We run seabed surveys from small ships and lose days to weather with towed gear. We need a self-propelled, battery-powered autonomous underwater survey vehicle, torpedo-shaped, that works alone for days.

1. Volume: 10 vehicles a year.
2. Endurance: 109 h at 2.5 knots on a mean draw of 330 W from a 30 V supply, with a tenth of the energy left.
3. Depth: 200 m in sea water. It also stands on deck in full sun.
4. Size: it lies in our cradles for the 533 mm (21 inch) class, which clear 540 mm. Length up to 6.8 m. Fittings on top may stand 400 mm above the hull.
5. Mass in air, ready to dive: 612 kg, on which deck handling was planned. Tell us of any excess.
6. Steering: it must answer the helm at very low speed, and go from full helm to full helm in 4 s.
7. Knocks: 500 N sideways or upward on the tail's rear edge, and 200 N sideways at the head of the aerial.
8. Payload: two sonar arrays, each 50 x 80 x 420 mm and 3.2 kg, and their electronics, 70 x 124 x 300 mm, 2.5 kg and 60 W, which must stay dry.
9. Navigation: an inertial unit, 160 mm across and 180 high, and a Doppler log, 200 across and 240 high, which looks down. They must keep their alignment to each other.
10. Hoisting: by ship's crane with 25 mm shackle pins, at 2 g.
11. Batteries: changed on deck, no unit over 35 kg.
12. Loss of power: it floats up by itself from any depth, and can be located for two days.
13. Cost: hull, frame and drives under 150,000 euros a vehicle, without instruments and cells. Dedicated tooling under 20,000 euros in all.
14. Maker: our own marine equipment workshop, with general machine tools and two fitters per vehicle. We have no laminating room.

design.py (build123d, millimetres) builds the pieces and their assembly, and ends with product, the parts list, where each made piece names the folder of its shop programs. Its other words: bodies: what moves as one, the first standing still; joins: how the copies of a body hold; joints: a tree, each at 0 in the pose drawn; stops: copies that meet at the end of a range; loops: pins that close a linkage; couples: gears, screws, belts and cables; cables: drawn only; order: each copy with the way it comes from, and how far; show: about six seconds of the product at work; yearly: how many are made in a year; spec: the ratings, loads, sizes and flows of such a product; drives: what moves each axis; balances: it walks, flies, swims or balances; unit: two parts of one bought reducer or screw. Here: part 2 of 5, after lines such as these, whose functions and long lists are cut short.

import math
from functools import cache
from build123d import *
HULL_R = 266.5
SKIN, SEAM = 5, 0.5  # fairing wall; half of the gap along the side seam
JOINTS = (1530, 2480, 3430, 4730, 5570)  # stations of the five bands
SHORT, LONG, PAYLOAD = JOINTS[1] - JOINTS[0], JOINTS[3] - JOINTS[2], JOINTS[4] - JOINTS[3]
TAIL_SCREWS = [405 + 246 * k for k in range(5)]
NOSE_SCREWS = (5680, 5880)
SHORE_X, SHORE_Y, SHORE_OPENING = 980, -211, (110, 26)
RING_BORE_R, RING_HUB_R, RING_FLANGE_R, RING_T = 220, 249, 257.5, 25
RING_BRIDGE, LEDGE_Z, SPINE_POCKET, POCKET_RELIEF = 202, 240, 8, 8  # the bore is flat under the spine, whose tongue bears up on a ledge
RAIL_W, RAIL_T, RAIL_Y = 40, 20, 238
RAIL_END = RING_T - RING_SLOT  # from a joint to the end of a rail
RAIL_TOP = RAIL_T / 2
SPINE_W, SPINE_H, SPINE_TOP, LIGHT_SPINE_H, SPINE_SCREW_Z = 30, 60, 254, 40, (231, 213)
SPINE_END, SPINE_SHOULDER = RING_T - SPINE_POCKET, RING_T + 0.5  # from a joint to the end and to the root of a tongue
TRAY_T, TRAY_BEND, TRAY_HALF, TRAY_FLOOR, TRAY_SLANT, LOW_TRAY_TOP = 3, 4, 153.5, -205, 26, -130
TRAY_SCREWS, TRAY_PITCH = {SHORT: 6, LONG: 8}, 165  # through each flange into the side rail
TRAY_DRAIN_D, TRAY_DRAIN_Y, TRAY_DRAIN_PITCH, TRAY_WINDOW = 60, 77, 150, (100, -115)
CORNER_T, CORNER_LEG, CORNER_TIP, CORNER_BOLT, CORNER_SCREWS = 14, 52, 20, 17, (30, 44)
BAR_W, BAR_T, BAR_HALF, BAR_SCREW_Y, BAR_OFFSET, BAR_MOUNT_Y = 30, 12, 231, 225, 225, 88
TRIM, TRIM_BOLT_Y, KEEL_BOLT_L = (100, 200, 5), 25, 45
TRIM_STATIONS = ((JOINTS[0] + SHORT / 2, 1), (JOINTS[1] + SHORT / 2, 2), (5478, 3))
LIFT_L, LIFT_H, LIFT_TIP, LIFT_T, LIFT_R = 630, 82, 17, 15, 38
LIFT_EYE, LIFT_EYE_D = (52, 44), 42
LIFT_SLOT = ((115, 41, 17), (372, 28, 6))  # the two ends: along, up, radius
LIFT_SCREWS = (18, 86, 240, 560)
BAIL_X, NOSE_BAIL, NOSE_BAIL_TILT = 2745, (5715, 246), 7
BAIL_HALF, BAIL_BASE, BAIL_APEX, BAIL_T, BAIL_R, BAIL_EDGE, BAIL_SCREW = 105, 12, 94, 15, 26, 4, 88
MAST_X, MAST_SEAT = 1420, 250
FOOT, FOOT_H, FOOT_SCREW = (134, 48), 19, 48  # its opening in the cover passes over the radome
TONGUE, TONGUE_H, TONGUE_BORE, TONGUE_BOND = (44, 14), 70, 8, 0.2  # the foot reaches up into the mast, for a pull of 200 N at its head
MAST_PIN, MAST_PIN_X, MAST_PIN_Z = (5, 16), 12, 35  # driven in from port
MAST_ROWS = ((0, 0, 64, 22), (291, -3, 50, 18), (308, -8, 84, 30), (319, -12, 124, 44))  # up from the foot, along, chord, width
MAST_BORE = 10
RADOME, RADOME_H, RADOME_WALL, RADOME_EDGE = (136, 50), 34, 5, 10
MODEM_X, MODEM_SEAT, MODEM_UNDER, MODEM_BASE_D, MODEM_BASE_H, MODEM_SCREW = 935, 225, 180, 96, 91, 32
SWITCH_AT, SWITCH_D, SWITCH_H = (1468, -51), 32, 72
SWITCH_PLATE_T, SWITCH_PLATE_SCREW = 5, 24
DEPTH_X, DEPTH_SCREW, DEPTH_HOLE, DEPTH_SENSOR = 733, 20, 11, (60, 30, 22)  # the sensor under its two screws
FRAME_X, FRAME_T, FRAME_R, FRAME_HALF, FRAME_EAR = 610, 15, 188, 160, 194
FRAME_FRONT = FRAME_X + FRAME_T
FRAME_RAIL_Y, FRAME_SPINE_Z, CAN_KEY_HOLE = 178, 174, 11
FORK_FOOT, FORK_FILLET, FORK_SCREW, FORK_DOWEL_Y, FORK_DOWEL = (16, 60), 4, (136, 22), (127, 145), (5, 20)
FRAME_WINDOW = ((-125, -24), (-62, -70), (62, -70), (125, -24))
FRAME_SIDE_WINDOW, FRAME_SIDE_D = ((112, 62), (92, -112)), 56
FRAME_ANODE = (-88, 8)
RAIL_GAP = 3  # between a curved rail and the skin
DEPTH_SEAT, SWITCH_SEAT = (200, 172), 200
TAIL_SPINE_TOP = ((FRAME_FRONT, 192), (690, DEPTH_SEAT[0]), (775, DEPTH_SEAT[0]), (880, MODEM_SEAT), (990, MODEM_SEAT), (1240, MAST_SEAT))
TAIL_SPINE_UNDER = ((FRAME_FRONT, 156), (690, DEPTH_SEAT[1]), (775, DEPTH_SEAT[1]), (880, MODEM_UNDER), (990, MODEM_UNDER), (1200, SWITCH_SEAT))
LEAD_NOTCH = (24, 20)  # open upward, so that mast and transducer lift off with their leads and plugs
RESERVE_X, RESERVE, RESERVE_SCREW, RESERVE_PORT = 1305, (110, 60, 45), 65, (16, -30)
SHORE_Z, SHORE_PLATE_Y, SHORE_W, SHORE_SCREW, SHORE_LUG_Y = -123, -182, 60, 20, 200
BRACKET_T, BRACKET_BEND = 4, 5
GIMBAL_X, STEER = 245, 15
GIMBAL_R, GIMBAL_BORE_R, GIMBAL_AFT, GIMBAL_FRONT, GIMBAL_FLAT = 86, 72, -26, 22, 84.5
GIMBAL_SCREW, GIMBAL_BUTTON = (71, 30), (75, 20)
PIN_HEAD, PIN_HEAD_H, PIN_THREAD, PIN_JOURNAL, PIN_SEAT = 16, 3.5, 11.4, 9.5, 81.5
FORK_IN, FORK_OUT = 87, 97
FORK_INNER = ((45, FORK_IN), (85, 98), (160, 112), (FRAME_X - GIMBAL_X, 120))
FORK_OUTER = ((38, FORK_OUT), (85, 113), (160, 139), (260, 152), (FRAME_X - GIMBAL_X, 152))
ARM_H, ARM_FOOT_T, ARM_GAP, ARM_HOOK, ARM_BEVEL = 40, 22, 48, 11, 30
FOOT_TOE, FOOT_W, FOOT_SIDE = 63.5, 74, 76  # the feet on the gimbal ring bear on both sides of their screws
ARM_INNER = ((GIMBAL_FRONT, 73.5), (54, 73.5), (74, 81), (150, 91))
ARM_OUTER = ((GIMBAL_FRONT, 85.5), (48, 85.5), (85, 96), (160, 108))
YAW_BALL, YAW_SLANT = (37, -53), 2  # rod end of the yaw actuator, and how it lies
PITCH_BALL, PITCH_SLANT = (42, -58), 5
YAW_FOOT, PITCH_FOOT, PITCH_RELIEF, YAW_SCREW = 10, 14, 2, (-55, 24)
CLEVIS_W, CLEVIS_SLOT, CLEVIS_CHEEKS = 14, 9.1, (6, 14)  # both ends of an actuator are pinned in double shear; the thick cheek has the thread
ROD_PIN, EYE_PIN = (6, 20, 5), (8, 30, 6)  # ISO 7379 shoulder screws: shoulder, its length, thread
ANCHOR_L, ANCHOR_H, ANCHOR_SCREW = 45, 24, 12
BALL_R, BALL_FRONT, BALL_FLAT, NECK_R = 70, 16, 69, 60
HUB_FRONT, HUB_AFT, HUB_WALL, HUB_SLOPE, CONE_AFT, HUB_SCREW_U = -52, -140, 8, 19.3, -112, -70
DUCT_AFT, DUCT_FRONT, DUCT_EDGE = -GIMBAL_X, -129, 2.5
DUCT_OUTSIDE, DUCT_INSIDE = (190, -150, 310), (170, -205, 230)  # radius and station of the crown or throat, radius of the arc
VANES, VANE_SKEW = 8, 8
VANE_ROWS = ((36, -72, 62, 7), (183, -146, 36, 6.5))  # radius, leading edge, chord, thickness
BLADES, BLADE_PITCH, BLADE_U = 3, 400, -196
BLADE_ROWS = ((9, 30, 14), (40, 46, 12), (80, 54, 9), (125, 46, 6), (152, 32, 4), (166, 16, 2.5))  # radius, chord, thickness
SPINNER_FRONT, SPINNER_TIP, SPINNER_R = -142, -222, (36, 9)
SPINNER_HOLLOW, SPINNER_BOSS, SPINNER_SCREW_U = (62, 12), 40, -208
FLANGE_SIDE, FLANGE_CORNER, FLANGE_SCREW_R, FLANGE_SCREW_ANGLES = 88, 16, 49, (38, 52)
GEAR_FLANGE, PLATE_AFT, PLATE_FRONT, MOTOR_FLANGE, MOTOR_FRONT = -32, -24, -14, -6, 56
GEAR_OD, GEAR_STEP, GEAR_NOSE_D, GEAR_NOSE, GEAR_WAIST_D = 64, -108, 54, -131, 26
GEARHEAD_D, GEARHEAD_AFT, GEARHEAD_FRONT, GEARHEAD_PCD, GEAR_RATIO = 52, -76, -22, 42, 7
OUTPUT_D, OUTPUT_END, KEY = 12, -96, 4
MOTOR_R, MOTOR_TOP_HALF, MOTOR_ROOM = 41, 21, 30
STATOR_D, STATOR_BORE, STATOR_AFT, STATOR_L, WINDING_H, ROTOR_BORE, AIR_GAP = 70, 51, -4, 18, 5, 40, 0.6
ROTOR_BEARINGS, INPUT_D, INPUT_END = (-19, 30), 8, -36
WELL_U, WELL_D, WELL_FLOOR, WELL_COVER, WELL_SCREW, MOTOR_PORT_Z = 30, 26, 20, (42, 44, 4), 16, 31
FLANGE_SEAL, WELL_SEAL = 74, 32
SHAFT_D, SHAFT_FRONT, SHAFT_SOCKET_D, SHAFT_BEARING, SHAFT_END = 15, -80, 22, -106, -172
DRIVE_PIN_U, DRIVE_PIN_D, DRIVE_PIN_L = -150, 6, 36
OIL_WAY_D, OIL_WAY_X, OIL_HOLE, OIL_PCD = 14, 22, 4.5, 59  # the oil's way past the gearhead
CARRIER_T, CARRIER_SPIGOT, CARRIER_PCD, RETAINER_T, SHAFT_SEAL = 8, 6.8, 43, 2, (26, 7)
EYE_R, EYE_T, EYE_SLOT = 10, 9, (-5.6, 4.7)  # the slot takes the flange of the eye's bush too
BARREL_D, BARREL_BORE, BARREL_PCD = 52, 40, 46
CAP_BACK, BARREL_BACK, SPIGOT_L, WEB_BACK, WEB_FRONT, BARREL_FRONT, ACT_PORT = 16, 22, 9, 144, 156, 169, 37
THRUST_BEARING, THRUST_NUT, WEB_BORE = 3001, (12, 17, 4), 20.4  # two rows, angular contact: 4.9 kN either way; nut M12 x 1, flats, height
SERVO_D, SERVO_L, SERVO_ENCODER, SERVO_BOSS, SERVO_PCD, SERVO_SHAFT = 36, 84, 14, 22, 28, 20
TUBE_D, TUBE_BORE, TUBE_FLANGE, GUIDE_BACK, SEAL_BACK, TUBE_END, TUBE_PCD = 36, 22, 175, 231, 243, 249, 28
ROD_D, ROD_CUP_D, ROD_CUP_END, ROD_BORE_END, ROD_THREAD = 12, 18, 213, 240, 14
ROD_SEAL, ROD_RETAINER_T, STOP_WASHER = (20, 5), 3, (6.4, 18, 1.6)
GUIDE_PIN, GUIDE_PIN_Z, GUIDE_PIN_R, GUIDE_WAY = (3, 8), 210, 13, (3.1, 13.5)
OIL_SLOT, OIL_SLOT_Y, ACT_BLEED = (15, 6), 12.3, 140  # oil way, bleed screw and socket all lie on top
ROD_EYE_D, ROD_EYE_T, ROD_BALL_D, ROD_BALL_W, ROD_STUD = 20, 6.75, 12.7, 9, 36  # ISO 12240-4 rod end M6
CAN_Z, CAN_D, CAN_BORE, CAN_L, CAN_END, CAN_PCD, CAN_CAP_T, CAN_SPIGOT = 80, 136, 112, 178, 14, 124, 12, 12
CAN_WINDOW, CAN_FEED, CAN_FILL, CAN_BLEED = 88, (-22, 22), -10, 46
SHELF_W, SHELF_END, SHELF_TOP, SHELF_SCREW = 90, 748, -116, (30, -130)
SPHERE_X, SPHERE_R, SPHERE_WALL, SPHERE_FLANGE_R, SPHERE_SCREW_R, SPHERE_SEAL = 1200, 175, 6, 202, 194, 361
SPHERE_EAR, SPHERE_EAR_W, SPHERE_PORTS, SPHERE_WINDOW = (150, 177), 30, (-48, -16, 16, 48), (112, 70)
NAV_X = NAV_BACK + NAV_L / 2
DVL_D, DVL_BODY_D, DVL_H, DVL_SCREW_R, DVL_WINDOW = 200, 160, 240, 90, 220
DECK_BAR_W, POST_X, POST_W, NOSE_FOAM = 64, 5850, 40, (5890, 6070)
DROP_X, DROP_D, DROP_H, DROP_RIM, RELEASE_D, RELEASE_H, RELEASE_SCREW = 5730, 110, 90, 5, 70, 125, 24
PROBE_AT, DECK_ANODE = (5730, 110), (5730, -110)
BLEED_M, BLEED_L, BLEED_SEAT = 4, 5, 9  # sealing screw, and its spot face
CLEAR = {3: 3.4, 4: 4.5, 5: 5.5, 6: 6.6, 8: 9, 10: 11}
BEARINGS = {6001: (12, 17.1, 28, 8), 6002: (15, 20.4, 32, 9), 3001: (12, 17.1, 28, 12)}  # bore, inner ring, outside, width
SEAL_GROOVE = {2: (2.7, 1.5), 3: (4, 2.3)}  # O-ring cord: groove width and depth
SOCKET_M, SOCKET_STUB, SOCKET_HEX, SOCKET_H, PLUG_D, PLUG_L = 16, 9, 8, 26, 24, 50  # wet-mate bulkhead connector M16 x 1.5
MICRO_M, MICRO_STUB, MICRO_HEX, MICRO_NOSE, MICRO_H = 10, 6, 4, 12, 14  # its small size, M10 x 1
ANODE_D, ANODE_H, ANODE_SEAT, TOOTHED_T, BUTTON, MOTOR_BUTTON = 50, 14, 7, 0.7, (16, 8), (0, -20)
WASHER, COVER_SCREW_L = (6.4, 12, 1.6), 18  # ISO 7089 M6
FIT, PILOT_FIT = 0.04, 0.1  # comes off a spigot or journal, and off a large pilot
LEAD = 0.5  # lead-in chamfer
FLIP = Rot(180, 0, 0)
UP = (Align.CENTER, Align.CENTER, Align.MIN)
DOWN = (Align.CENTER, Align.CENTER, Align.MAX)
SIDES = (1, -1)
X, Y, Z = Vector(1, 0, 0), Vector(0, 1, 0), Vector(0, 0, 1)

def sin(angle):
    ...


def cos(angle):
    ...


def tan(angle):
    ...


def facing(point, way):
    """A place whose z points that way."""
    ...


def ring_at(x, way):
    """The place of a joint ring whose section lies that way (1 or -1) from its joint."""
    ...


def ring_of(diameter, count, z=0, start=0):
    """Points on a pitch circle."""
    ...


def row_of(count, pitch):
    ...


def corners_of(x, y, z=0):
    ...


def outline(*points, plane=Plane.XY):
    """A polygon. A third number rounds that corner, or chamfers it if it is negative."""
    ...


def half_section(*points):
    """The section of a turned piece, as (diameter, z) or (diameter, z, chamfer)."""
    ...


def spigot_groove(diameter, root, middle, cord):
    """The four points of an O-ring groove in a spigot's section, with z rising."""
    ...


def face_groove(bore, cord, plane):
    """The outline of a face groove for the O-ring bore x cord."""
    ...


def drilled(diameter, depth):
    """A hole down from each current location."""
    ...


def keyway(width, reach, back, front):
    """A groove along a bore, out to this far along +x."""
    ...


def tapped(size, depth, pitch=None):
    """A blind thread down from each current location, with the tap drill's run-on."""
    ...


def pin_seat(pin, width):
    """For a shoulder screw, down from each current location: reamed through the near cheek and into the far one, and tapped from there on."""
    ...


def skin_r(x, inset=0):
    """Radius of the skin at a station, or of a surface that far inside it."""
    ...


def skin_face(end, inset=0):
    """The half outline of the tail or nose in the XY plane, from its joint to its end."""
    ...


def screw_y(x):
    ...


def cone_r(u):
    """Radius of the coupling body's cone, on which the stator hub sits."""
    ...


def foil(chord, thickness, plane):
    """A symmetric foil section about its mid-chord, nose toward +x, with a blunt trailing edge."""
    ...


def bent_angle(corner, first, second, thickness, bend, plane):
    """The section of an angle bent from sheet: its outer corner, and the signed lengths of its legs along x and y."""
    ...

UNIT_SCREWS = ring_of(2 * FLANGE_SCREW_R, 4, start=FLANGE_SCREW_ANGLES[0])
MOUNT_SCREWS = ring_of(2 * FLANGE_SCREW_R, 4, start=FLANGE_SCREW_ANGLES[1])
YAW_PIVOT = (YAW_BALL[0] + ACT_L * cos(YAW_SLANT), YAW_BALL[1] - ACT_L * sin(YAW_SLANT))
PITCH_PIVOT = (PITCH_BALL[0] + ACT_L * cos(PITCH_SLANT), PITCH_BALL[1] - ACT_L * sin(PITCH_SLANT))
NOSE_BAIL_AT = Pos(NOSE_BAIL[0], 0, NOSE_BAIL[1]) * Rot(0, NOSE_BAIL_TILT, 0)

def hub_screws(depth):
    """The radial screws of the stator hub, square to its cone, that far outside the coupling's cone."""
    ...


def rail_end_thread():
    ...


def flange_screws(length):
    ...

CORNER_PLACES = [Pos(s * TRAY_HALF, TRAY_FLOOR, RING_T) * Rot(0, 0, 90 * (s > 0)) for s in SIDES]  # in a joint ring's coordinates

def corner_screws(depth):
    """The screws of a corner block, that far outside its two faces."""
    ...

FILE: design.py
def make_corner_block():
    """Ties a tray's wall and floor to a joint ring."""
    with BuildPart() as block:
        extrude(outline((0, 0, -TRAY_BEND), (CORNER_LEG, 0), (CORNER_LEG, CORNER_TIP), (CORNER_TIP, CORNER_LEG), (0, CORNER_LEG)), CORNER_T)
        with Locations((CORNER_BOLT, CORNER_BOLT, CORNER_T)):
            drilled(8, CORNER_T)
        with Locations(*corner_screws(0)):
            tapped(6, 11)
    return block.part


def tray_openings(length):
    """Holes in a tray's floor as (x, y, diameter), from the section's middle."""
    station = TRIM_STATIONS[-1][0] - JOINTS[3] - PAYLOAD / 2 if length == PAYLOAD else 0
    bolts = [(station, s * TRIM_BOLT_Y, CLEAR[8]) for s in SIDES]
    if length == PAYLOAD:
        return bolts + [(x, s * TRAY_DRAIN_Y, TRAY_DRAIN_D) for x in row_of(2, 2 * TRAY_DRAIN_PITCH) for s in SIDES]
    drains = [(x + (SHORT - length) / 2, s * TRAY_DRAIN_Y, TRAY_DRAIN_D) for x in row_of(5, TRAY_DRAIN_PITCH) for s in SIDES]
    return drains + ([(NAV_X - JOINTS[2] - LONG / 2, 0, DVL_D + 10)] if length == LONG else bolts)


def tray_side(length):
    """The corners of a tray's upper face as (y, z), from the floor out to the edge. The slant lets a pack pass beside the spine."""
    if length == PAYLOAD:
        return [(TRAY_HALF, TRAY_FLOOR), (TRAY_HALF, LOW_TRAY_TOP)]
    return [(TRAY_HALF, TRAY_FLOOR), (TRAY_HALF, -RAIL_TOP - TRAY_SLANT), (TRAY_HALF + TRAY_SLANT, -RAIL_TOP), (BAR_HALF, -RAIL_TOP)]


def tray(length):
    """A battery tray and its two side rails make the girder that carries the hull when it is hoisted."""
    foot, *slant, edge = tray_side(length)
    outer, under, wide, mitre = TRAY_HALF + TRAY_T, -RAIL_TOP - TRAY_T, TRAY_BEND + TRAY_T, TRAY_T * tan(22.5)
    rim = [(BAR_HALF, under), (slant[1][0] + mitre, under, TRAY_BEND), (outer, slant[0][1] - mitre, TRAY_BEND)] if slant else [(outer, edge[1])]
    side = [(*foot, TRAY_BEND), *[(*p, wide) for p in slant], edge, *rim, (outer, TRAY_FLOOR - TRAY_T, wide)]
    with BuildPart() as channel:
        extrude(outline(*side, *[(-p[0], *p[1:]) for p in reversed(side)], plane=Plane.YZ), length / 2 - RING_T - 0.5, both=True)
        with Locations(*[ring_at(-s * length / 2, s) * corner * screw for s in SIDES for corner in CORNER_PLACES for screw in corner_screws(TRAY_T)],
                       *[(x, s * BAR_SCREW_Y, -RAIL_TOP) for x in flange_screws(length) for s in SIDES]):
            drilled(CLEAR[6], TRAY_T)
        for x in flange_screws(length)[1:]:
            with Locations(facing((x - TRAY_PITCH / 2, outer, TRAY_WINDOW[1]), (0, 1, 0))):
                drilled(TRAY_WINDOW[0], 2 * outer)
        for x, y, d in tray_openings(length):
            with Locations((x, y, TRAY_FLOOR)):
                drilled(d, TRAY_T)
    return channel.part


def make_short_tray():
    return tray(SHORT)


def make_long_tray():
    return tray(LONG)


def make_payload_tray():
    return tray(PAYLOAD)


def make_clamp_bar():
    """Lies in the grooves of two pack lids and holds the packs down in their tray."""
    with BuildPart() as bar:
        Box(BAR_W, 2 * BAR_HALF, BAR_T, align=UP)
        for y, d in ((BAR_SCREW_Y, CLEAR[6]), (BAR_MOUNT_Y, 6)):
            with Locations((0, y, BAR_T), (0, -y, BAR_T)):
                drilled(d, BAR_T)
    return bar.part


def make_trim_weight():
    with BuildPart() as weight:
        Box(*TRIM, align=UP)
        with Locations(*[(0, s * TRIM_BOLT_Y, TRIM[2]) for s in SIDES]):
            drilled(CLEAR[8], TRIM[2])
    return weight.part


def make_lifting_rail():
    """Drawn flat: x along the hull, y up from the spine. The vehicle is hoisted by both of these together."""
    with BuildPart() as rail:
        with BuildSketch():
            add(outline((0, 0), (LIFT_L, 0), (LIFT_L, LIFT_TIP, 5), (4, LIFT_H + 6, LIFT_R)))
            with Locations(LIFT_EYE):
                Circle(LIFT_EYE_D / 2, mode=Mode.SUBTRACT)
            (x0, y0, r0), (x1, y1, r1) = LIFT_SLOT
            add(outline((x0 - r0, y0 - r0, r0 - 2), (x1 + r1, y1 - r1, r1 - 1), (x1 + r1, y1 + r1, r1 - 1), (x0 - r0, y0 + r0 + 4, r0 - 2)), mode=Mode.SUBTRACT)
        extrude(amount=LIFT_T / 2, both=True)
        with Locations(*[facing((x, 0, 0), (0, -1, 0)) for x in LIFT_SCREWS]):
            tapped(8, 16)
    return rail.part


def make_bail():
    """Drawn flat like the lifting rail; for tag lines and towing. Its base closes the loop under the skin."""
    slope = math.degrees(math.atan2(BAIL_APEX - BAIL_BASE, BAIL_HALF))
    eye = BAIL_HALF - BAIL_T / sin(slope)
    with BuildPart() as bail:
        with BuildSketch():
            add(outline((-BAIL_HALF, 0), (BAIL_HALF, 0), (BAIL_HALF, BAIL_BASE, 8), (0, BAIL_APEX, BAIL_R), (-BAIL_HALF, BAIL_BASE, 8)))
            add(outline((-eye, BAIL_BASE, 4.5), (eye, BAIL_BASE, 4.5), (0, BAIL_APEX - BAIL_T / cos(slope), BAIL_R - BAIL_T)), mode=Mode.SUBTRACT)
        extrude(amount=BAIL_T / 2, both=True)
        fillet([e for face in bail.faces().filter_by(Plane.XY) for e in face.edges() if e.center().Y > 1], BAIL_EDGE)
        with Locations(*[facing((s * BAIL_SCREW, 0, 0), (0, -1, 0)) for s in SIDES]):
            tapped(10, 13.5)
    return bail.part


# ================================================================ tail and nose frames
def make_tail_rail():
    last = JOINTS[0] - RAIL_END
    with BuildPart() as rail:
        with BuildSketch():
            add(skin_face("tail", SKIN + RAIL_GAP))
            add(skin_face("tail", SKIN + RAIL_GAP + RAIL_W), mode=Mode.SUBTRACT)
            with Locations(((FRAME_FRONT + last) / 2, 0)):
                Rectangle(last - FRAME_FRONT, 2 * HULL_R, mode=Mode.INTERSECT)
            lugs = [(SPHERE_X + s * SPHERE_EAR[0], SPHERE_EAR_W, SPHERE_EAR[1]) for s in SIDES] + [(SHORE_X, SHORE_W, SHORE_LUG_Y)]
            for x, width, y in lugs:
                with Locations((x, y - 13)):
                    RectangleRounded(width, skin_r(x) - 20 - (y - 13), 8, align=(Align.CENTER, Align.MIN))
        extrude(amount=RAIL_TOP, both=True)
        with Locations(facing((FRAME_FRONT, FRAME_RAIL_Y, 0), (-1, 0, 0)), facing((last, RAIL_Y, 0), (1, 0, 0))):
            rail_end_thread()
        with Locations(*[(x, screw_y(x), RAIL_TOP) for x in TAIL_SCREWS[1:]], *[(SHORE_X + s * SHORE_SCREW, SHORE_LUG_Y, RAIL_TOP) for s in SIDES]):
            drilled(6, RAIL_T)
        with Locations(*[(SPHERE_X + s * SPHERE_EAR[0], SPHERE_EAR[1], RAIL_TOP) for s in SIDES]):
            drilled(CLEAR[8], RAIL_T)
    return rail.part


def make_tail_spine():
    """Drawn flat: x along the hull, y up. It has flats for the depth sensor, the transducer, the reserve battery and the mast."""
    last, root = JOINTS[0] - SPINE_END, JOINTS[0] - SPINE_SHOULDER
    with BuildPart() as beam:
        with BuildSketch():
            add(outline(*TAIL_SPINE_UNDER, (last, SWITCH_SEAT), (last, LEDGE_Z), (root, LEDGE_Z), (root, MAST_SEAT), *reversed(TAIL_SPINE_TOP)))
            with Locations((MODEM_X, MODEM_SEAT), (MAST_X, MAST_SEAT)):
                RectangleRounded(LEAD_NOTCH[0], 2 * LEAD_NOTCH[1], 8, mode=Mode.SUBTRACT)
        extrude(amount=RAIL_TOP, both=True)
        with Locations(facing((FRAME_FRONT, FRAME_SPINE_Z, 0), -X), *[facing((last, z, 0), X) for z in SPINE_SCREW_Z]):
            rail_end_thread()
        through = [(DEPTH_X + s * DEPTH_SCREW, DEPTH_SEAT[0], CLEAR[5]) for s in SIDES] + [(MODEM_X + s * MODEM_SCREW, MODEM_SEAT, CLEAR[6]) for s in SIDES]
        for x, top, d in through:
            with Locations(facing((x, top, 0), Y)):
                drilled(d, SPINE_H)
        hangers = [x + s * half for x, half in ((MAST_X, SWITCH_PLATE_SCREW), (RESERVE_X, RESERVE_SCREW)) for s in SIDES]
        with Locations(*[facing((MAST_X + s * FOOT_SCREW, MAST_SEAT, 0), Y) for s in SIDES], *[facing((x, SWITCH_SEAT, 0), -Y) for x in hangers]):
            tapped(6, 13)
    return beam.part


def make_cross_frame():
    """The fork's cross frame: it drops below the axis to take the pitch actuator."""
    with BuildPart() as frame:
        with BuildSketch():
            Circle(FRAME_R)
            Rectangle(2 * FRAME_HALF, 2 * FRAME_R + 2, mode=Mode.INTERSECT)
            Rectangle(2 * FRAME_EAR, RAIL_T)
            add(outline(*[(*p, 8) for p in FRAME_WINDOW]), mode=Mode.SUBTRACT)
            with Locations((0, CAN_Z)):
                Circle(CAN_WINDOW / 2, mode=Mode.SUBTRACT)
            with Locations(*[(s * x, y) for x, y in FRAME_SIDE_WINDOW for s in SIDES]):
                Circle(FRAME_SIDE_D / 2, mode=Mode.SUBTRACT)
        extrude(amount=FRAME_T)
        holes = {CLEAR[8]: [(FRAME_RAIL_Y, 0), (-FRAME_RAIL_Y, 0), (0, FRAME_SPINE_Z)] + [p[:2] for p in corners_of(*FORK_SCREW)],
                 FORK_DOWEL[0]: [(s * y, 0) for s in SIDES for y in FORK_DOWEL_Y],
                 CAN_KEY_HOLE: [(x, CAN_Z + y) for x, y, _ in ring_of(CAN_PCD, 4)],  # the can comes off its cap in place
                 CLEAR[6]: [(s * ANCHOR_SCREW, PITCH_PIVOT[1]) for s in SIDES],
                 CLEAR[5]: [(x, CAN_Z + y) for x, y, _ in ring_of(CAN_PCD, 4, start=45)],
                 6: [(s * SHELF_SCREW[0], SHELF_SCREW[1]) for s in SIDES] + [FRAME_ANODE]}
        for d, points in holes.items():
            with Locations(*[(*p, FRAME_T) for p in points]):
                drilled(d, FRAME_T)
    return frame.part


def make_shore_bracket():
    """Hangs under the starboard tail rail and carries the shore-power socket."""
    with BuildPart() as bracket:
        extrude(bent_angle((SHORE_PLATE_Y + BRACKET_T, -RAIL_TOP), -30, SHORE_Z - 22 + RAIL_TOP, BRACKET_T, BRACKET_BEND, Plane.YZ), SHORE_W / 2, both=True)
        with Locations(*[(s * SHORE_SCREW, -SHORE_LUG_Y, -RAIL_TOP) for s in SIDES]):
            drilled(CLEAR[6], BRACKET_T)
        with Locations(facing((0, SHORE_PLATE_Y, SHORE_Z), (0, -1, 0))):
            drilled(SOCKET_M + 0.5, BRACKET_T)
    return bracket.part


def make_switch_plate():
    x, y = SWITCH_AT[0] - MAST_X, SWITCH_AT[1]
    back = -SWITCH_PLATE_SCREW - 12
    with BuildPart() as plate:
        with BuildSketch():
            add(outline((back, 13, 5), (back, -13, 5), (x - 20, y - 20, 10), (x + 20, y - 20, 10), (x + 20, 13, 10)))
            with Locations(*[(s * SWITCH_PLATE_SCREW, 0) for s in SIDES]):
                Circle(CLEAR[6] / 2, mode=Mode.SUBTRACT)
            with Locations((x, y)):
                Circle(SOCKET_M / 2 + 0.25, mode=Mode.SUBTRACT)
        extrude(amount=-SWITCH_PLATE_T)
    return plate.part


def make_nose_deck():
    """A hoop under the seam, with one cross bar for the release and one for the spine."""
    first = JOINTS[-1] + RAIL_END
    with BuildSketch() as windows:
        add(skin_face("nose", SKIN + RAIL_GAP + RAIL_W))
        mirror(about=Plane.XZ)
        for x, width in ((DROP_X, DECK_BAR_W), (POST_X, POST_W)):
            with Locations((x, 0)):
                Rectangle(width, 2 * HULL_R, mode=Mode.SUBTRACT)
        fillet([v for v in windows.vertices() if min(abs(abs(v.X - DROP_X) - DECK_BAR_W / 2), abs(abs(v.X - POST_X) - POST_W / 2)) < 0.01], 10)
    with BuildPart() as deck:
        with BuildSketch():
            add(skin_face("nose", SKIN + RAIL_GAP))
            mirror(about=Plane.XZ)
            add(windows.sketch, mode=Mode.SUBTRACT)
            with Locations((first, 0)):
                Rectangle(100, 2 * HULL_R, align=(Align.MAX, Align.CENTER), mode=Mode.SUBTRACT)
        extrude(amount=RAIL_TOP, both=True)
        with Locations(*[facing((first, s * RAIL_Y, 0), (-1, 0, 0)) for s in SIDES]):
            rail_end_thread()
        holes = {6: [(x, s * screw_y(x)) for x in NOSE_SCREWS for s in SIDES] + [DECK_ANODE], CLEAR[6]: [(DROP_X, s * RELEASE_SCREW) for s in SIDES],
                 CLEAR[8]: [(POST_X, 0)], SOCKET_M + 0.5: [PROBE_AT, (DROP_X, 0)]}
        for d, points in holes.items():
            with Locations(*[(*p, RAIL_TOP) for p in points]):
                drilled(d, RAIL_T)
    return deck.part


def make_nose_spine():
    """Drawn flat: a knee from the last ring down to the nose deck, under the nose bail."""
    first, root, back, front = JOINTS[-1] + SPINE_END, JOINTS[-1] + SPINE_SHOULDER, POST_X - POST_W / 2, POST_X + POST_W / 2

    def top(x, depth=0):
        return x, NOSE_BAIL[1] - (x - NOSE_BAIL[0]) * tan(NOSE_BAIL_TILT) - depth / cos(NOSE_BAIL_TILT)

    with BuildPart() as knee:
        extrude(outline(top(first, SPINE_H), (*top(back, SPINE_H), 8), (back, RAIL_TOP), (front, RAIL_TOP), (*top(front, 16), 20),
                        top(NOSE_BAIL[0] + BAIL_HALF), top(NOSE_BAIL[0] - BAIL_HALF), (root, LEDGE_Z), (first, LEDGE_Z)), RAIL_TOP, both=True)
        with Locations(*[facing((first, z, 0), -X) for z in SPINE_SCREW_Z], facing((POST_X, RAIL_TOP, 0), -Y)):
            rail_end_thread()
        with Locations(*[Rot(-90, 0, 0) * NOSE_BAIL_AT * Pos(s * BAIL_SCREW, 0, 0) for s in SIDES]):
            drilled(CLEAR[10], SPINE_H)
    return knee.part


def make_drop_weight():
    """The magnet's face lies on z = 0; the rim keeps the weight from sliding off it. On deck a screw through it holds it to the release."""
    with BuildPart() as weight:
        revolve(half_section((CLEAR[8], 0), (RELEASE_D + 1, 0), (RELEASE_D + 1, DROP_RIM, 1), (DROP_D, DROP_RIM, 2), (DROP_D, -DROP_H, 8), (CLEAR[8], -DROP_H)), Axis.Z)
    return weight.part


# ================================================================ mast and transducer
def mast_pins(z, y):
    """The two cross pins, over a mast's root that lies at z."""
    return [facing((s * MAST_PIN_X, y, z + MAST_PIN_Z), Y) for s in SIDES]


def make_mast_foot():
    with BuildPart() as foot:
        with BuildSketch():
            SlotOverall(*FOOT)
        extrude(amount=FOOT_H)
        with BuildSketch(Plane.XY.offset(FOOT_H)):
            SlotOverall(*TONGUE)
        extrude(amount=TONGUE_H)
        with Locations((0, 0, FOOT_H + TONGUE_H)):
            drilled(TONGUE_BORE, FOOT_H + TONGUE_H)
        with Locations(*mast_pins(FOOT_H, TONGUE[1] / 2)):
            drilled(MAST_PIN[0], TONGUE[1])
        with Locations(*[(s * FOOT_SCREW, 0, FOOT_H) for s in SIDES]):
            drilled(CLEAR[6], FOOT_H)
            drilled(11, 9)
    return foot.part


def make_mast():
    with BuildPart() as mast:
        for z, x, chord, width in MAST_ROWS:
            with BuildSketch(Plane.XY.offset(z)):
                with Locations((x, 0)):
                    SlotOverall(chord, width)
        loft(ruled=True)
        top, x = MAST_ROWS[-1][:2]
        with BuildSketch(Plane.XY.offset(top)):  # spigot for the radome
            with Locations((x, 0)):
                SlotOverall(MAST_ROWS[-1][2] - 6, RADOME[1] - 2 * RADOME_WALL - 0.4)
        extrude(amount=3)
        with Locations((0, 0, top + 3)):
            drilled(MAST_BORE, top + 3)
        with BuildSketch():
            SlotOverall(*[size + 2 * TONGUE_BOND for size in TONGUE])
        extrude(amount=TONGUE_H + 1, mode=Mode.SUBTRACT)
        chamfer(mast.faces().sort_by(Axis.Z)[0].inner_wires()[0].edges(), 2 * LEAD)
        with Locations(*mast_pins(0, MAST_ROWS[0][3] / 2)):
            drilled(CLEAR[MAST_PIN[0]], MAST_ROWS[0][3] / 2)
    return mast.part


def make_radome():
    with BuildPart() as radome:
        with BuildSketch():
            SlotOverall(*RADOME)
        extrude(amount=RADOME_H)
        fillet(radome.edges().group_by(Axis.Z)[-1], RADOME_EDGE)
        chamfer(radome.edges().group_by(Axis.Z)[0], 2.5)
        with BuildSketch():
            SlotOverall(MAST_ROWS[-1][2] - 5.6, RADOME[1] - 2 * RADOME_WALL)
        extrude(amount=RADOME_H - RADOME_WALL - 2, mode=Mode.SUBTRACT)
    return radome.part


def make_transducer_base():
    with BuildPart() as base:
        revolve(half_section((24, MODEM_BASE_H), (24, MODEM_BASE_H - 22), (22.5, MODEM_BASE_H - 22), (22.5, 0), (MODEM_BASE_D, 0, 1), (MODEM_BASE_D, MODEM_BASE_H, 2)), Axis.Z)
        with Locations(*[Pos(s * MODEM_SCREW, 0) * FLIP for s in SIDES]):
            tapped(6, 18)
    return base.part


# ================================================================ fork and gimbal
def make_fork_arm():
    """One shape for both sides; the origin is the gimbal's centre. Two dowels set its foot on the cross frame."""
    end, (thick, high) = FORK_INNER[-1][0], FORK_FOOT
    core, run_on = FORK_DOWEL[0] - 0.25, FORK_DOWEL[1] / 2 + 2.5
    with BuildPart() as arm:
        inner = [(*p, 30) for p in FORK_INNER[:-1]] + [FORK_INNER[-1]]
        outer = [(*p, 30) for p in FORK_OUTER[:-1]] + [FORK_OUTER[-1]]
        extrude(outline((0, FORK_IN), *inner, *reversed(outer), (0, FORK_OUT)), high / 2, both=True)
        for s in SIDES:
            extrude(outline((0, s * RAIL_TOP), (end - thick, s * RAIL_TOP, FORK_FILLET), (end - thick, s * high), (0, s * high), plane=Plane.XZ), HULL_R, both=True, mode=Mode.SUBTRACT)
        with Locations(facing((0, FORK_OUT, 0), Y)):
            Cylinder(RAIL_TOP, FORK_OUT - FORK_IN, align=DOWN)
            drilled(12, FORK_OUT - FORK_IN)  # M12 x 1 for the pivot pin
        with Locations(*[facing((end, FORK_SCREW[0], s * FORK_SCREW[1]), X) for s in SIDES]):
            drilled(8, thick)
        with Locations(*[facing((end, y, 0), X) for y in FORK_DOWEL_Y]):
            drilled(FORK_DOWEL[0] + 0.05, FORK_DOWEL[1] / 2 + 2)
            drilled(core, run_on)  # the drill runs on past the reamer, and ends in its point
            with Locations(lift(-run_on) * FLIP):
                Cone(core / 2, 0, 0.3 * core, align=UP, mode=Mode.SUBTRACT)
        with Locations((TAIL_SCREWS[0] - GIMBAL_X, screw_y(TAIL_SCREWS[0]), RAIL_TOP)):
            drilled(6, RAIL_T)
    return arm.part


GIMBAL_HOLES = [(-GIMBAL_SCREW[0], s * GIMBAL_SCREW[1]) for s in SIDES] + [(s * GIMBAL_SCREW[1], -GIMBAL_SCREW[0]) for s in SIDES]


def make_gimbal_ring():
    with BuildPart() as ring:
        with BuildSketch(Plane.XZ):
            Circle(GIMBAL_R)
            add(outline((GIMBAL_BORE_R, GIMBAL_AFT, -LEAD), (GIMBAL_R + 1, GIMBAL_AFT), (GIMBAL_R + 1, GIMBAL_FRONT), (GIMBAL_BORE_R, GIMBAL_FRONT, -LEAD)), mode=Mode.INTERSECT)
        revolve(axis=Axis.Z)
        Box(2 * GIMBAL_FLAT, 4 * GIMBAL_R, 4 * GIMBAL_R, mode=Mode.INTERSECT)  # seats of the pitch bushes
        with Locations(*[facing((s * GIMBAL_FLAT, 0, 0), (s, 0, 0)) for s in SIDES]):
            drilled(10, 20)
        with Locations(*[facing((0, s * (GIMBAL_R + 1), 0), (0, s, 0)) for s in SIDES]):
            drilled(PIN_HEAD + 1, GIMBAL_R + 1 - PIN_SEAT)
            drilled(12, 20)  # M12 x 1 for the pivot pin
        with Locations(*[(*p, GIMBAL_FRONT) for p in GIMBAL_HOLES]):
            tapped(6, 15)
        with Locations((*GIMBAL_BUTTON, GIMBAL_FRONT)):
            tapped(5, 10)  # for its anode
    return ring.part


def make_pivot_pin():
    """Head, M12 x 1 thread, set with thread lock, and journal; the end of the thread is the thrust face."""
    journal, tip = 8 - FIT, -PIN_THREAD - PIN_JOURNAL
    with BuildPart() as pin:
        revolve(half_section((0, tip), (journal, tip, LEAD), (journal, -PIN_THREAD), (12, -PIN_THREAD, 0.6), (12, -2), (10.5, -2), (10.5, 0),
                             (PIN_HEAD, 0), (PIN_HEAD, PIN_HEAD_H, LEAD), (0, PIN_HEAD_H)), Axis.Z)
        with BuildSketch(Plane.XY.offset(PIN_HEAD_H)):
            RegularPolygon(2.5, 6, major_radius=False)
        extrude(amount=-4, mode=Mode.SUBTRACT)
        with Locations((0, 0, PIN_HEAD_H)):
            drilled(5, 5.5)
    return pin.part


def make_support_arm():
    """Screwed to the gimbal ring, so that the yaw actuator rides with pitch."""
    u, y = YAW_PIVOT
    back, front = u - ARM_HOOK, u + ARM_HOOK
    inner = [(ARM_INNER[0][0], -ARM_INNER[0][1])] + [(a, -b, 20) for a, b in ARM_INNER[1:]]
    outer = [(ARM_OUTER[0][0], -ARM_OUTER[0][1])] + [(a, -b, 20) for a, b in ARM_OUTER[1:]]
    with BuildPart() as arm:
        extrude(outline(*inner, (back, -ARM_INNER[-1][1], 7), (back, y + ARM_HOOK, 8), (front, y + ARM_HOOK, 8), (front, -ARM_OUTER[-1][1], 12), *reversed(outer)), ARM_H / 2, both=True)
        with Locations((u, y - 1.5 * EYE_R, EYE_SLOT[0])):
            Box(4 * ARM_HOOK, 4 * ARM_HOOK, EYE_SLOT[1] - EYE_SLOT[0], align=(Align.CENTER, Align.MIN, Align.MIN), mode=Mode.SUBTRACT)
        with Locations((u, y, ARM_H / 2)):
            pin_seat(EYE_PIN, ARM_H)
        heel = outer[0][1] + (FOOT_W - ARM_H) / 2 * tan(ARM_BEVEL)
        lug = [(outer[0][1], ARM_H / 2), (heel, FOOT_W / 2), (-FOOT_TOE, FOOT_W / 2), (-FOOT_TOE, ARM_GAP / 2), (inner[0][1], ARM_GAP / 2)]  # the rod end swings between the lugs
        extrude(outline(*lug, *[(a, -b) for a, b in reversed(lug)], plane=Plane.YZ.offset(GIMBAL_FRONT)), ARM_FOOT_T)
        with Locations(*[facing((GIMBAL_FRONT, *p), (-1, 0, 0)) for p in GIMBAL_HOLES[:2]]):
            drilled(CLEAR[6], ARM_FOOT_T)
    return arm.part


CLEVIS_NEAR, CLEVIS_FAR = [CLEVIS_SLOT / 2 + cheek for cheek in CLEVIS_CHEEKS]


def make_pitch_bracket():
    """On the gimbal ring's front face, in the ring's coordinates."""
    u, y = PITCH_BALL
    with BuildPart() as bracket:
        with BuildSketch(Plane.XY.offset(GIMBAL_FRONT)):
            Circle(GIMBAL_R - 4)
            with Locations((0, -FOOT_TOE)):
                Rectangle(FOOT_W, FOOT_W, align=(Align.CENTER, Align.MAX), mode=Mode.INTERSECT)
        extrude(amount=PITCH_FOOT)
        with Locations((CLEVIS_NEAR, y + CLEVIS_W / 2, GIMBAL_FRONT)):
            Box(CLEVIS_NEAR + CLEVIS_FAR, FOOT_SIDE + y + CLEVIS_W / 2, u + CLEVIS_W / 2 - GIMBAL_FRONT, align=(Align.MAX, Align.MAX, Align.MIN))
        fillet([e for e in bracket.edges().filter_by(Axis.Z) if abs(e.center().Y + FOOT_TOE) < 0.01 and abs(e.center().X) < GIMBAL_SCREW[1]], 4.5)
        with Locations((0, 0, GIMBAL_FRONT)):
            Cylinder(GIMBAL_BORE_R, PITCH_RELIEF, align=UP, mode=Mode.SUBTRACT)  # the coupling body swings past
        with Locations((0, y, GIMBAL_FRONT + PITCH_FOOT)):
            Box(CLEVIS_SLOT, FOOT_W, FOOT_W, align=UP, mode=Mode.SUBTRACT)
        with BuildSketch(Plane.XY.offset(u - ROD_EYE_D / 2 - 1)):  # room for the rod end's eye
            with Locations((0, y)):
                SlotOverall(ROD_EYE_D + 5, CLEVIS_SLOT, rotation=90)
        extrude(amount=PITCH_FOOT, mode=Mode.SUBTRACT)
        with Locations(*[(*p, GIMBAL_FRONT + PITCH_FOOT) for p in GIMBAL_HOLES[2:]]):
            drilled(CLEAR[6], PITCH_FOOT)
        with Locations(facing((CLEVIS_NEAR, y, u), X)):
            pin_seat(ROD_PIN, CLEVIS_NEAR + CLEVIS_FAR)
    return bracket.part


def make_yaw_bracket():
    """On the coupling body's front face, in its coordinates."""
    u, x = YAW_BALL
    with BuildPart() as bracket:
        with BuildSketch(Plane.XY.offset(BALL_FRONT)):
            Circle(BALL_R - 4.5)
            with Locations((x + CLEVIS_W / 2, 0)):
                Rectangle(30, 2 * YAW_SCREW[1] + 12, align=(Align.MAX, Align.CENTER), mode=Mode.INTERSECT)
        extrude(amount=YAW_FOOT)
        with Locations((x, CLEVIS_NEAR, BALL_FRONT)):
            Box(CLEVIS_W, CLEVIS_NEAR + CLEVIS_FAR, u + CLEVIS_W / 2 - BALL_FRONT, align=(Align.CENTER, Align.MAX, Align.MIN))
        with Locations((x, 0, BALL_FRONT + YAW_FOOT)):
            Box(CLEVIS_W, CLEVIS_SLOT, u, align=UP, mode=Mode.SUBTRACT)
        with Locations(*[(YAW_SCREW[0], s * YAW_SCREW[1], BALL_FRONT + YAW_FOOT) for s in SIDES]):
            drilled(CLEAR[5], YAW_FOOT)
        with Locations(facing((x, CLEVIS_NEAR, u), Y)):
            pin_seat(ROD_PIN, CLEVIS_NEAR + CLEVIS_FAR)
    return bracket.part


ANCHOR_PIN_X = GIMBAL_X + PITCH_PIVOT[0] - FRAME_X

def make_pitch_anchor():
    """Takes the pitch actuator's eye; the origin is the middle of the face on the cross frame."""
    with BuildPart() as anchor:
        Box(ANCHOR_L, ARM_H, ANCHOR_H, align=(Align.MAX, Align.CENTER, Align.CENTER))
        with Locations((ANCHOR_PIN_X + 1.5 * EYE_R, EYE_SLOT[0], 0)):
            Box(ANCHOR_L, EYE_SLOT[1] - EYE_SLOT[0], ANCHOR_H, align=(Align.MAX, Align.MIN, Align.CENTER), mode=Mode.SUBTRACT)
        with Locations(facing((ANCHOR_PIN_X, ARM_H / 2, 0), Y)):
            pin_seat(EYE_PIN, ARM_H)
        with Locations(*[facing((0, s * ANCHOR_SCREW, 0), X) for s in SIDES]):
            tapped(6, 17)
    return anchor.part


# ================================================================ thruster
def make_coupling_body():
    neck = -math.sqrt(BALL_R ** 2 - NECK_R ** 2)
    with BuildPart() as body:
        with BuildSketch(Plane.XZ):
            with BuildLine():
                ball = ThreePointArc((NECK_R, neck), (BALL_R, 0), (math.sqrt(BALL_R ** 2 - BALL_FRONT ** 2), BALL_FRONT))
                Polyline(ball @ 1, (GEAR_OD / 2, BALL_FRONT), (GEAR_OD / 2, CONE_AFT), (cone_r(CONE_AFT), CONE_AFT), (NECK_R, HUB_FRONT), ball @ 0)
            make_face()
        revolve(axis=Axis.Z)
        with BuildSketch(Plane.XY.offset(BALL_FRONT)):
            RectangleRounded(FLANGE_SIDE + 1, FLANGE_SIDE + 1, FLANGE_CORNER + 0.5)
        extrude(amount=GEAR_FLANGE - BALL_FRONT, mode=Mode.SUBTRACT)
        with BuildSketch(Plane.XY.offset(BALL_FRONT)):  # room for the motor's cover
            with Locations((0, FLANGE_SIDE / 2 - 2)):
                RectangleRounded(WELL_COVER[0] + 10, 20, 6.5)
        extrude(amount=-10, mode=Mode.SUBTRACT)
        Box(4 * BALL_R, 2 * BALL_FLAT, 8 * BALL_R, mode=Mode.INTERSECT)  # seats of the yaw bushes
        with Locations(*[facing((0, s * BALL_FLAT, 0), (0, s, 0)) for s in SIDES]):
            drilled(10, BALL_FLAT - FLANGE_SIDE / 2)
        with Locations(*[(x, y, GEAR_FLANGE) for x, y, _ in MOUNT_SCREWS]):
            tapped(4, 10.5)
        with Locations(*[(YAW_SCREW[0], s * YAW_SCREW[1], BALL_FRONT) for s in SIDES]):
            tapped(5, 11.5)
        with Locations(*hub_screws(0)):
            tapped(5, 9.5)
    return body.part


def duct_r(shape, u):
    """Radius of the duct's outside or inside at a station."""
    r, middle, radius = shape
    drop = radius - math.sqrt(radius ** 2 - (u - middle) ** 2)
    return r - drop if shape == DUCT_OUTSIDE else r + drop


DUCT_STANCE = Rot(45, 0, 0)
HUB_SEAT = 4.5  # wall under a hub screw's head


def make_duct():
    """Hub, skewed vanes and duct are one piece. It is drawn as it stands in the sintering chamber, across the corners."""
    upright = DUCT_STANCE * Location(Plane.XZ)
    with BuildPart() as vane:
        loft([foil(chord, thickness, Plane((r, 0, nose - chord / 2), (0, sin(VANE_SKEW), cos(VANE_SKEW)), X)) for r, nose, chord, thickness in VANE_ROWS], ruled=True)
        revolve(outline((0, HUB_FRONT), (0, HUB_AFT), (cone_r(HUB_AFT) + 2, HUB_AFT), (cone_r(HUB_FRONT) + 2, HUB_FRONT), plane=Plane.XZ), Axis.Z, mode=Mode.SUBTRACT)
    with BuildPart() as duct:
        with BuildSketch(upright) as section:
            with BuildLine():
                outside, inside = [ThreePointArc(*[(duct_r(shape, u), u) for u in (DUCT_AFT, shape[1], DUCT_FRONT)]) for shape in (DUCT_OUTSIDE, DUCT_INSIDE)]
                Line(outside @ 0, inside @ 0)
                Line(outside @ 1, inside @ 1)
            make_face()
            fillet(section.vertices().group_by(Axis.Y)[-1], DUCT_EDGE)
            add(outline((cone_r(HUB_FRONT), HUB_FRONT), (cone_r(HUB_AFT), HUB_AFT), (cone_r(HUB_AFT) + HUB_WALL, HUB_AFT), (cone_r(HUB_FRONT) + HUB_WALL, HUB_FRONT)))
        revolve(axis=Axis.Z.located(DUCT_STANCE))
        with Locations(DUCT_STANCE), PolarLocations(0, VANES, 180 / VANES):
            add(vane.part)
        with Locations(*[DUCT_STANCE * screw for screw in hub_screws(HUB_WALL + 2)]):
            drilled(CLEAR[5], HUB_WALL + 4)
            drilled(10.5, HUB_WALL + 2 - HUB_SEAT)
    return duct.part


def make_propeller():
    with BuildPart() as blade:
        sections = []
        for r, chord, thickness in BLADE_ROWS:
            angle = math.degrees(math.atan2(BLADE_PITCH, 2 * math.pi * r))
            sections.append(foil(chord, thickness, Plane((r, 0, BLADE_U), (0, cos(angle), sin(angle)), (1, 0, 0))))
        loft(sections)
    floor, boss = SPINNER_FRONT - SPINNER_HOLLOW[1], SPINNER_FRONT - 4
    with BuildPart() as propeller:
        revolve(half_section((0, SPINNER_TIP), (2 * SPINNER_R[1], SPINNER_TIP, 1), (2 * SPINNER_R[0], SPINNER_FRONT), (SPINNER_HOLLOW[0], SPINNER_FRONT),
                             (SPINNER_HOLLOW[0] - 7, floor), (SPINNER_BOSS, floor), (SPINNER_BOSS, boss), (0, boss)), Axis.Z)
        with PolarLocations(0, BLADES, 90):
            add(blade.part)
        with Locations((0, 0, boss)):
            drilled(SHAFT_D + 0.2, boss - SHAFT_END)
            drilled(CLEAR[6], boss - SPINNER_TIP)
            Box(SPINNER_BOSS + 2, DRIVE_PIN_D + 0.3, boss - floor, align=DOWN, mode=Mode.SUBTRACT)  # slot for the drive pin
        with Locations(Pos(0, 0, SPINNER_TIP) * FLIP):
            drilled(WASHER[1] + 0.6, SPINNER_SCREW_U - SPINNER_TIP)
    return propeller.part


def square_flange(aft):
    with BuildSketch(Plane.XY.offset(aft)) as sketch:
        RectangleRounded(FLANGE_SIDE, FLANGE_SIDE, FLANGE_CORNER)
    return sketch.sketch


def make_gear_housing():
    seat, pilot, floor = BEARINGS[6002][2], GEAR_OD - PILOT_FIT, GEARHEAD_AFT - 2
    with BuildPart() as housing:
        revolve(half_section((seat, GEAR_NOSE, LEAD), (GEAR_NOSE_D, GEAR_NOSE, LEAD), (GEAR_NOSE_D, GEAR_STEP), (pilot, GEAR_STEP, 1), (pilot, GEAR_FLANGE), (2 * FLANGE_SIDE, GEAR_FLANGE),
                             (2 * FLANGE_SIDE, PLATE_AFT), (GEARHEAD_D + FIT, PLATE_AFT, LEAD), (GEARHEAD_D + FIT, floor), (GEAR_WAIST_D, floor), (GEAR_WAIST_D, SHAFT_BEARING), (seat, SHAFT_BEARING)), Axis.Z)
        extrude(square_flange(GEAR_NOSE - 1), -GEAR_NOSE, mode=Mode.INTERSECT)
        with Locations((OIL_WAY_X, 0, PLATE_AFT)):
            drilled(OIL_WAY_D, PLATE_AFT - floor)  # takes the oil to the propeller's bearings and seal
        for points, d in ((UNIT_SCREWS, 4), (MOUNT_SCREWS, CLEAR[4])):
            with Locations(*[(x, y, PLATE_AFT) for x, y, _ in points]):
                drilled(d, PLATE_AFT - GEAR_FLANGE)
        with Locations(*[Pos(p) * FLIP for p in ring_of(CARRIER_PCD, 4, GEAR_NOSE, 45)]):
            tapped(4, 11.5)
    return housing.part


SPIGOT_TOP = ROTOR_BEARINGS[0] + BEARINGS[6001][3]
GEARHEAD_SCREW_U = SPIGOT_TOP - 4.5


def make_interface_plate():
    """End shield of the motor, and seat of the gearhead."""
    with BuildPart() as plate:
        extrude(square_flange(PLATE_AFT), PLATE_FRONT - PLATE_AFT)
        with Locations((0, 0, SPIGOT_TOP)):
            Cylinder((STATOR_D - PILOT_FIT) / 2, SPIGOT_TOP - PLATE_FRONT, align=DOWN)
            drilled(BEARINGS[6001][2], BEARINGS[6001][3])
            drilled(22, SPIGOT_TOP - PLATE_AFT)
        with Locations((0, 0, GEARHEAD_FRONT)):
            drilled(GEARHEAD_D + FIT, GEARHEAD_FRONT - PLATE_AFT)
        for u, way in ((PLATE_AFT, 1), (PLATE_FRONT, -1)):
            extrude(face_groove(FLANGE_SEAL, 2, Plane.XY.offset(u)), way * SEAL_GROOVE[2][1], mode=Mode.SUBTRACT)
        with Locations(*ring_of(GEARHEAD_PCD, 4, SPIGOT_TOP)):
            drilled(CLEAR[4], SPIGOT_TOP - PLATE_AFT)
            drilled(8, SPIGOT_TOP - GEARHEAD_SCREW_U)
        with Locations(*ring_of(OIL_PCD, 4, SPIGOT_TOP)):
            drilled(OIL_HOLE, SPIGOT_TOP - PLATE_AFT)
        with Locations(*[(x, y, PLATE_FRONT) for x, y, _ in UNIT_SCREWS + MOUNT_SCREWS]):
            drilled(CLEAR[4], PLATE_FRONT - PLATE_AFT)
    return plate.part


WELL_TOP = Plane((0, FLANGE_SIDE / 2, WELL_U), (1, 0, 0), (0, 1, 0))  # the flat over the motor's wiring well


def make_motor_housing():
    top = FLANGE_SIDE / 2
    touch = math.degrees(math.atan2(top, MOTOR_TOP_HALF) - math.acos(MOTOR_R / math.hypot(top, MOTOR_TOP_HALF)))
    with BuildPart() as housing:
        with BuildSketch(Plane.XY.offset(MOTOR_FLANGE)):
            with BuildLine():
                body = ThreePointArc((MOTOR_R * cos(touch), MOTOR_R * sin(touch)), (0, -MOTOR_R), (-MOTOR_R * cos(touch), MOTOR_R * sin(touch)))
                Polyline(body @ 0, (MOTOR_TOP_HALF, top), (-MOTOR_TOP_HALF, top), body @ 1)
            make_face()
        extrude(amount=MOTOR_FRONT - MOTOR_FLANGE, dir=(0, 0, 1))
        extrude(square_flange(PLATE_FRONT), MOTOR_FLANGE - PLATE_FRONT)
        shoulder = ROTOR_BEARINGS[1] + BEARINGS[6001][3] + 0.3
        with Locations(Pos(0, 0, PLATE_FRONT) * FLIP):
            for d, u in ((STATOR_D, STATOR_AFT + STATOR_L), (STATOR_D - 3, MOTOR_ROOM), (BEARINGS[6001][2], shoulder), (22, shoulder + 2)):
                drilled(d, u - PLATE_FRONT)
            Cone(STATOR_D / 2, STATOR_D / 2 + LEAD, LEAD, align=DOWN, mode=Mode.SUBTRACT)
        with Locations(*[(x, y, MOTOR_FLANGE) for x, y, _ in UNIT_SCREWS + MOUNT_SCREWS]):
            drilled(CLEAR[4], MOTOR_FLANGE - PLATE_FRONT)
        with Locations(WELL_TOP):
            drilled(WELL_D, top - WELL_FLOOR)
            with Locations(*corners_of(WELL_SCREW, WELL_SCREW)):
                tapped(3, 7)
        extrude(face_groove(WELL_SEAL, 2, WELL_TOP), -SEAL_GROOVE[2][1], mode=Mode.SUBTRACT)
        with Locations((0, MOTOR_PORT_Z, MOTOR_FRONT)):
            drilled(SOCKET_M, SOCKET_STUB + 3)  # M16 x 1.5
            drilled(SOCKET_M - 1.5, MOTOR_FRONT - WELL_U - 5)
        with Locations((*MOTOR_BUTTON, MOTOR_FRONT)):
            tapped(5, 10)  # for its anode
    return housing.part


def make_motor_cover():
    with BuildPart() as cover:
        with BuildSketch():
            RectangleRounded(*WELL_COVER[:2], 4)
        extrude(amount=WELL_COVER[2])
        with Locations(*corners_of(WELL_SCREW, WELL_SCREW, WELL_COVER[2])):
            drilled(CLEAR[3], WELL_COVER[2])
        with Locations((0, 0, WELL_COVER[2])):
            drilled(BLEED_M, WELL_COVER[2])
    return cover.part


def make_rotor_shaft():
    aft, front = ROTOR_BEARINGS
    width, journal, stub = BEARINGS[6001][3], BEARINGS[6001][0] + 0.01, INPUT_D - 0.02
    first, last, seat = STATOR_AFT - 2, STATOR_AFT + STATOR_L + 2, ROTOR_BORE - 0.03
    with BuildPart() as shaft:
        revolve(half_section((0, INPUT_END), (stub, INPUT_END, LEAD), (stub, aft - 1), (journal, aft - 1, LEAD), (journal, aft + width), (16, aft + width), (16, first), (seat, first, LEAD),
                             (seat, last), (ROTOR_BORE + 4, last), (ROTOR_BORE + 4, last + 3, LEAD), (16, last + 3), (16, front), (journal, front), (journal, front + width, LEAD), (0, front + width)), Axis.Z)
        with Locations((INPUT_D / 2 - 1, 0, INPUT_END)):
            Box(INPUT_D, INPUT_D, 13, align=(Align.MIN, Align.CENTER, Align.MIN), mode=Mode.SUBTRACT)  # the flat that drives the sun gear
    return shaft.part


SHAFT_CLIP = SHAFT_BEARING - 2 * BEARINGS[6002][3]


def make_propeller_shaft():
    journal, plain, socket = SHAFT_D + 0.01, SHAFT_D - FIT, OUTPUT_D + FIT
    with BuildPart() as shaft:
        revolve(half_section((0, SHAFT_END), (plain, SHAFT_END, 1), (plain, SHAFT_CLIP - 1.1), (14.3, SHAFT_CLIP - 1.1), (14.3, SHAFT_CLIP), (journal, SHAFT_CLIP), (journal, SHAFT_BEARING),
                             (20, SHAFT_BEARING), (20, SHAFT_BEARING + 2), (SHAFT_SOCKET_D, SHAFT_BEARING + 2), (SHAFT_SOCKET_D, SHAFT_FRONT, LEAD), (socket, SHAFT_FRONT), (socket, OUTPUT_END - 3), (0, OUTPUT_END - 3)), Axis.Z)
        keyway(KEY + FIT, OUTPUT_D / 2 + 1.8, OUTPUT_END, SHAFT_FRONT)  # DIN 6885
        with Locations(facing((SHAFT_D / 2, 0, DRIVE_PIN_U), (1, 0, 0))):
            drilled(DRIVE_PIN_D, SHAFT_D)
        with Locations(Pos(0, 0, SHAFT_END) * FLIP):
            tapped(6, 15.5)
    return shaft.part


CARRIER_AFT = GEAR_NOSE - CARRIER_T


def make_bearing_retainer():
    """Holds the propeller bearings in, and carries the shaft seal."""
    seat, front = BEARINGS[6002][2], GEAR_NOSE + CARRIER_SPIGOT
    with BuildPart() as retainer:
        revolve(half_section((SHAFT_SEAL[0], CARRIER_AFT, LEAD), (GEAR_NOSE_D, CARRIER_AFT, LEAD), (GEAR_NOSE_D, GEAR_NOSE), (seat - FIT, GEAR_NOSE), *spigot_groove(seat - FIT, seat - 3, GEAR_NOSE + 3.5, 2),
                             (seat - FIT, front, LEAD), (23.5, front), (23.5, CARRIER_AFT + SHAFT_SEAL[1]), (SHAFT_SEAL[0], CARRIER_AFT + SHAFT_SEAL[1])), Axis.Z)
        with Locations(*ring_of(CARRIER_PCD, 4, GEAR_NOSE, 45)):
            drilled(CLEAR[4], CARRIER_T)
    return retainer.part


def disc(diameter, thickness, bore, pitch_circle, count, screw, start=45):
    with BuildPart() as plate:
        with BuildSketch():
            Circle(diameter / 2)
            Circle(bore / 2, mode=Mode.SUBTRACT)
            with PolarLocations(pitch_circle / 2, count, start):
                Circle(CLEAR[screw] / 2, mode=Mode.SUBTRACT)
        extrude(amount=thickness)
    return plate.part


def make_seal_retainer():
    return disc(GEAR_NOSE_D, RETAINER_T, SHAFT_D + 3, CARRIER_PCD, 4, 4)


# ================================================================ steering actuator
SPIGOT_D = BARREL_BORE - FIT
SERVO_SCREW_Z = WEB_BACK + 6
BARREL_BLEED = facing((0, BARREL_D / 2 - 0.8, ACT_BLEED), Y)


def make_actuator_cap():
    end = BARREL_BACK + SPIGOT_L
    with BuildPart() as cap:
        revolve(half_section((0, CAP_BACK), (BARREL_D, CAP_BACK, LEAD), (BARREL_D, BARREL_BACK), (SPIGOT_D, BARREL_BACK), *spigot_groove(SPIGOT_D, BARREL_BORE - 3, end - 4.5, 2), (SPIGOT_D, end, LEAD), (0, end)), Axis.Z)
        extrude(outline((-EYE_R, CAP_BACK), (-EYE_R, -EYE_R, -4), (EYE_R, -EYE_R, -4), (EYE_R, CAP_BACK), plane=Plane.XZ), EYE_T / 2, both=True)
        with Locations(facing((0, EYE_T / 2, 0), (0, 1, 0))):
            drilled(10, EYE_T)
        with Locations(*ring_of(BARREL_PCD, 4, BARREL_BACK, 45)):
            drilled(CLEAR[3], BARREL_BACK - CAP_BACK)
    return cap.part


def make_actuator_barrel():
    with BuildPart() as barrel:
        revolve(half_section((BARREL_BORE, BARREL_BACK, LEAD), (BARREL_D, BARREL_BACK, LEAD), (BARREL_D, BARREL_FRONT, LEAD), (BARREL_BORE, BARREL_FRONT, LEAD), (BARREL_BORE, WEB_FRONT),
                             (WEB_BORE, WEB_FRONT), (WEB_BORE, WEB_BACK + 3), (SERVO_BOSS + 0.1, WEB_BACK + 3), (SERVO_BOSS + 0.1, WEB_BACK), (BARREL_BORE, WEB_BACK)), Axis.Z)
        with BuildSketch(Plane.XY.offset(WEB_BACK)):  # takes the oil past the motor's face
            with Locations((0, OIL_SLOT_Y)):
                SlotOverall(*OIL_SLOT, rotation=90)
        extrude(amount=WEB_FRONT - WEB_BACK, mode=Mode.SUBTRACT)
        with Locations(*ring_of(BARREL_PCD, 4, BARREL_FRONT, 45), *[Pos(p) * FLIP for p in ring_of(BARREL_PCD, 4, BARREL_BACK, 45)]):
            tapped(3, 7.5)
        with Locations(*ring_of(SERVO_PCD, 4, WEB_FRONT, 45)):
            drilled(CLEAR[3], WEB_FRONT - WEB_BACK)
            drilled(6, WEB_FRONT - SERVO_SCREW_Z)
        with Locations(facing((0, BARREL_D / 2, ACT_PORT), (0, 1, 0))):
            drilled(16, 1.5)  # spot face
            drilled(MICRO_M, 9)  # M10 x 1 for the socket
        with Locations(BARREL_BLEED):
            drilled(BLEED_M, 9)
            Cylinder(BLEED_SEAT / 2, 2, align=UP, mode=Mode.SUBTRACT)
    return barrel.part


def make_actuator_tube():
    bearing, width = BEARINGS[THRUST_BEARING][2:]
    back = WEB_FRONT + 0.3  # only the flange seats
    with BuildPart() as tube:
        revolve(half_section((bearing, back, LEAD), (SPIGOT_D, back, LEAD), *spigot_groove(SPIGOT_D, BARREL_BORE - 3, WEB_FRONT + 4.5, 2), (SPIGOT_D, BARREL_FRONT), (BARREL_D, BARREL_FRONT),
                             (BARREL_D, TUBE_FLANGE, LEAD), (TUBE_D, TUBE_FLANGE), (TUBE_D, TUBE_END, LEAD), (ROD_SEAL[0], TUBE_END, LEAD), (ROD_SEAL[0], SEAL_BACK), (ROD_D + 2, SEAL_BACK),
                             (ROD_D + 2, GUIDE_BACK), (TUBE_BORE, GUIDE_BACK), (TUBE_BORE, WEB_FRONT + width), (bearing, WEB_FRONT + width)), Axis.Z)
        keyway(*GUIDE_WAY, WEB_FRONT + width, GUIDE_BACK)  # the rod's pin runs here, so that the rod can't turn with the screw
        with Locations(*ring_of(BARREL_PCD, 4, TUBE_FLANGE, 45)):
            drilled(CLEAR[3], TUBE_FLANGE - BARREL_FRONT)
        with Locations(*ring_of(TUBE_PCD, 4, TUBE_END, 45)):
            tapped(3, 8)
    return tube.part
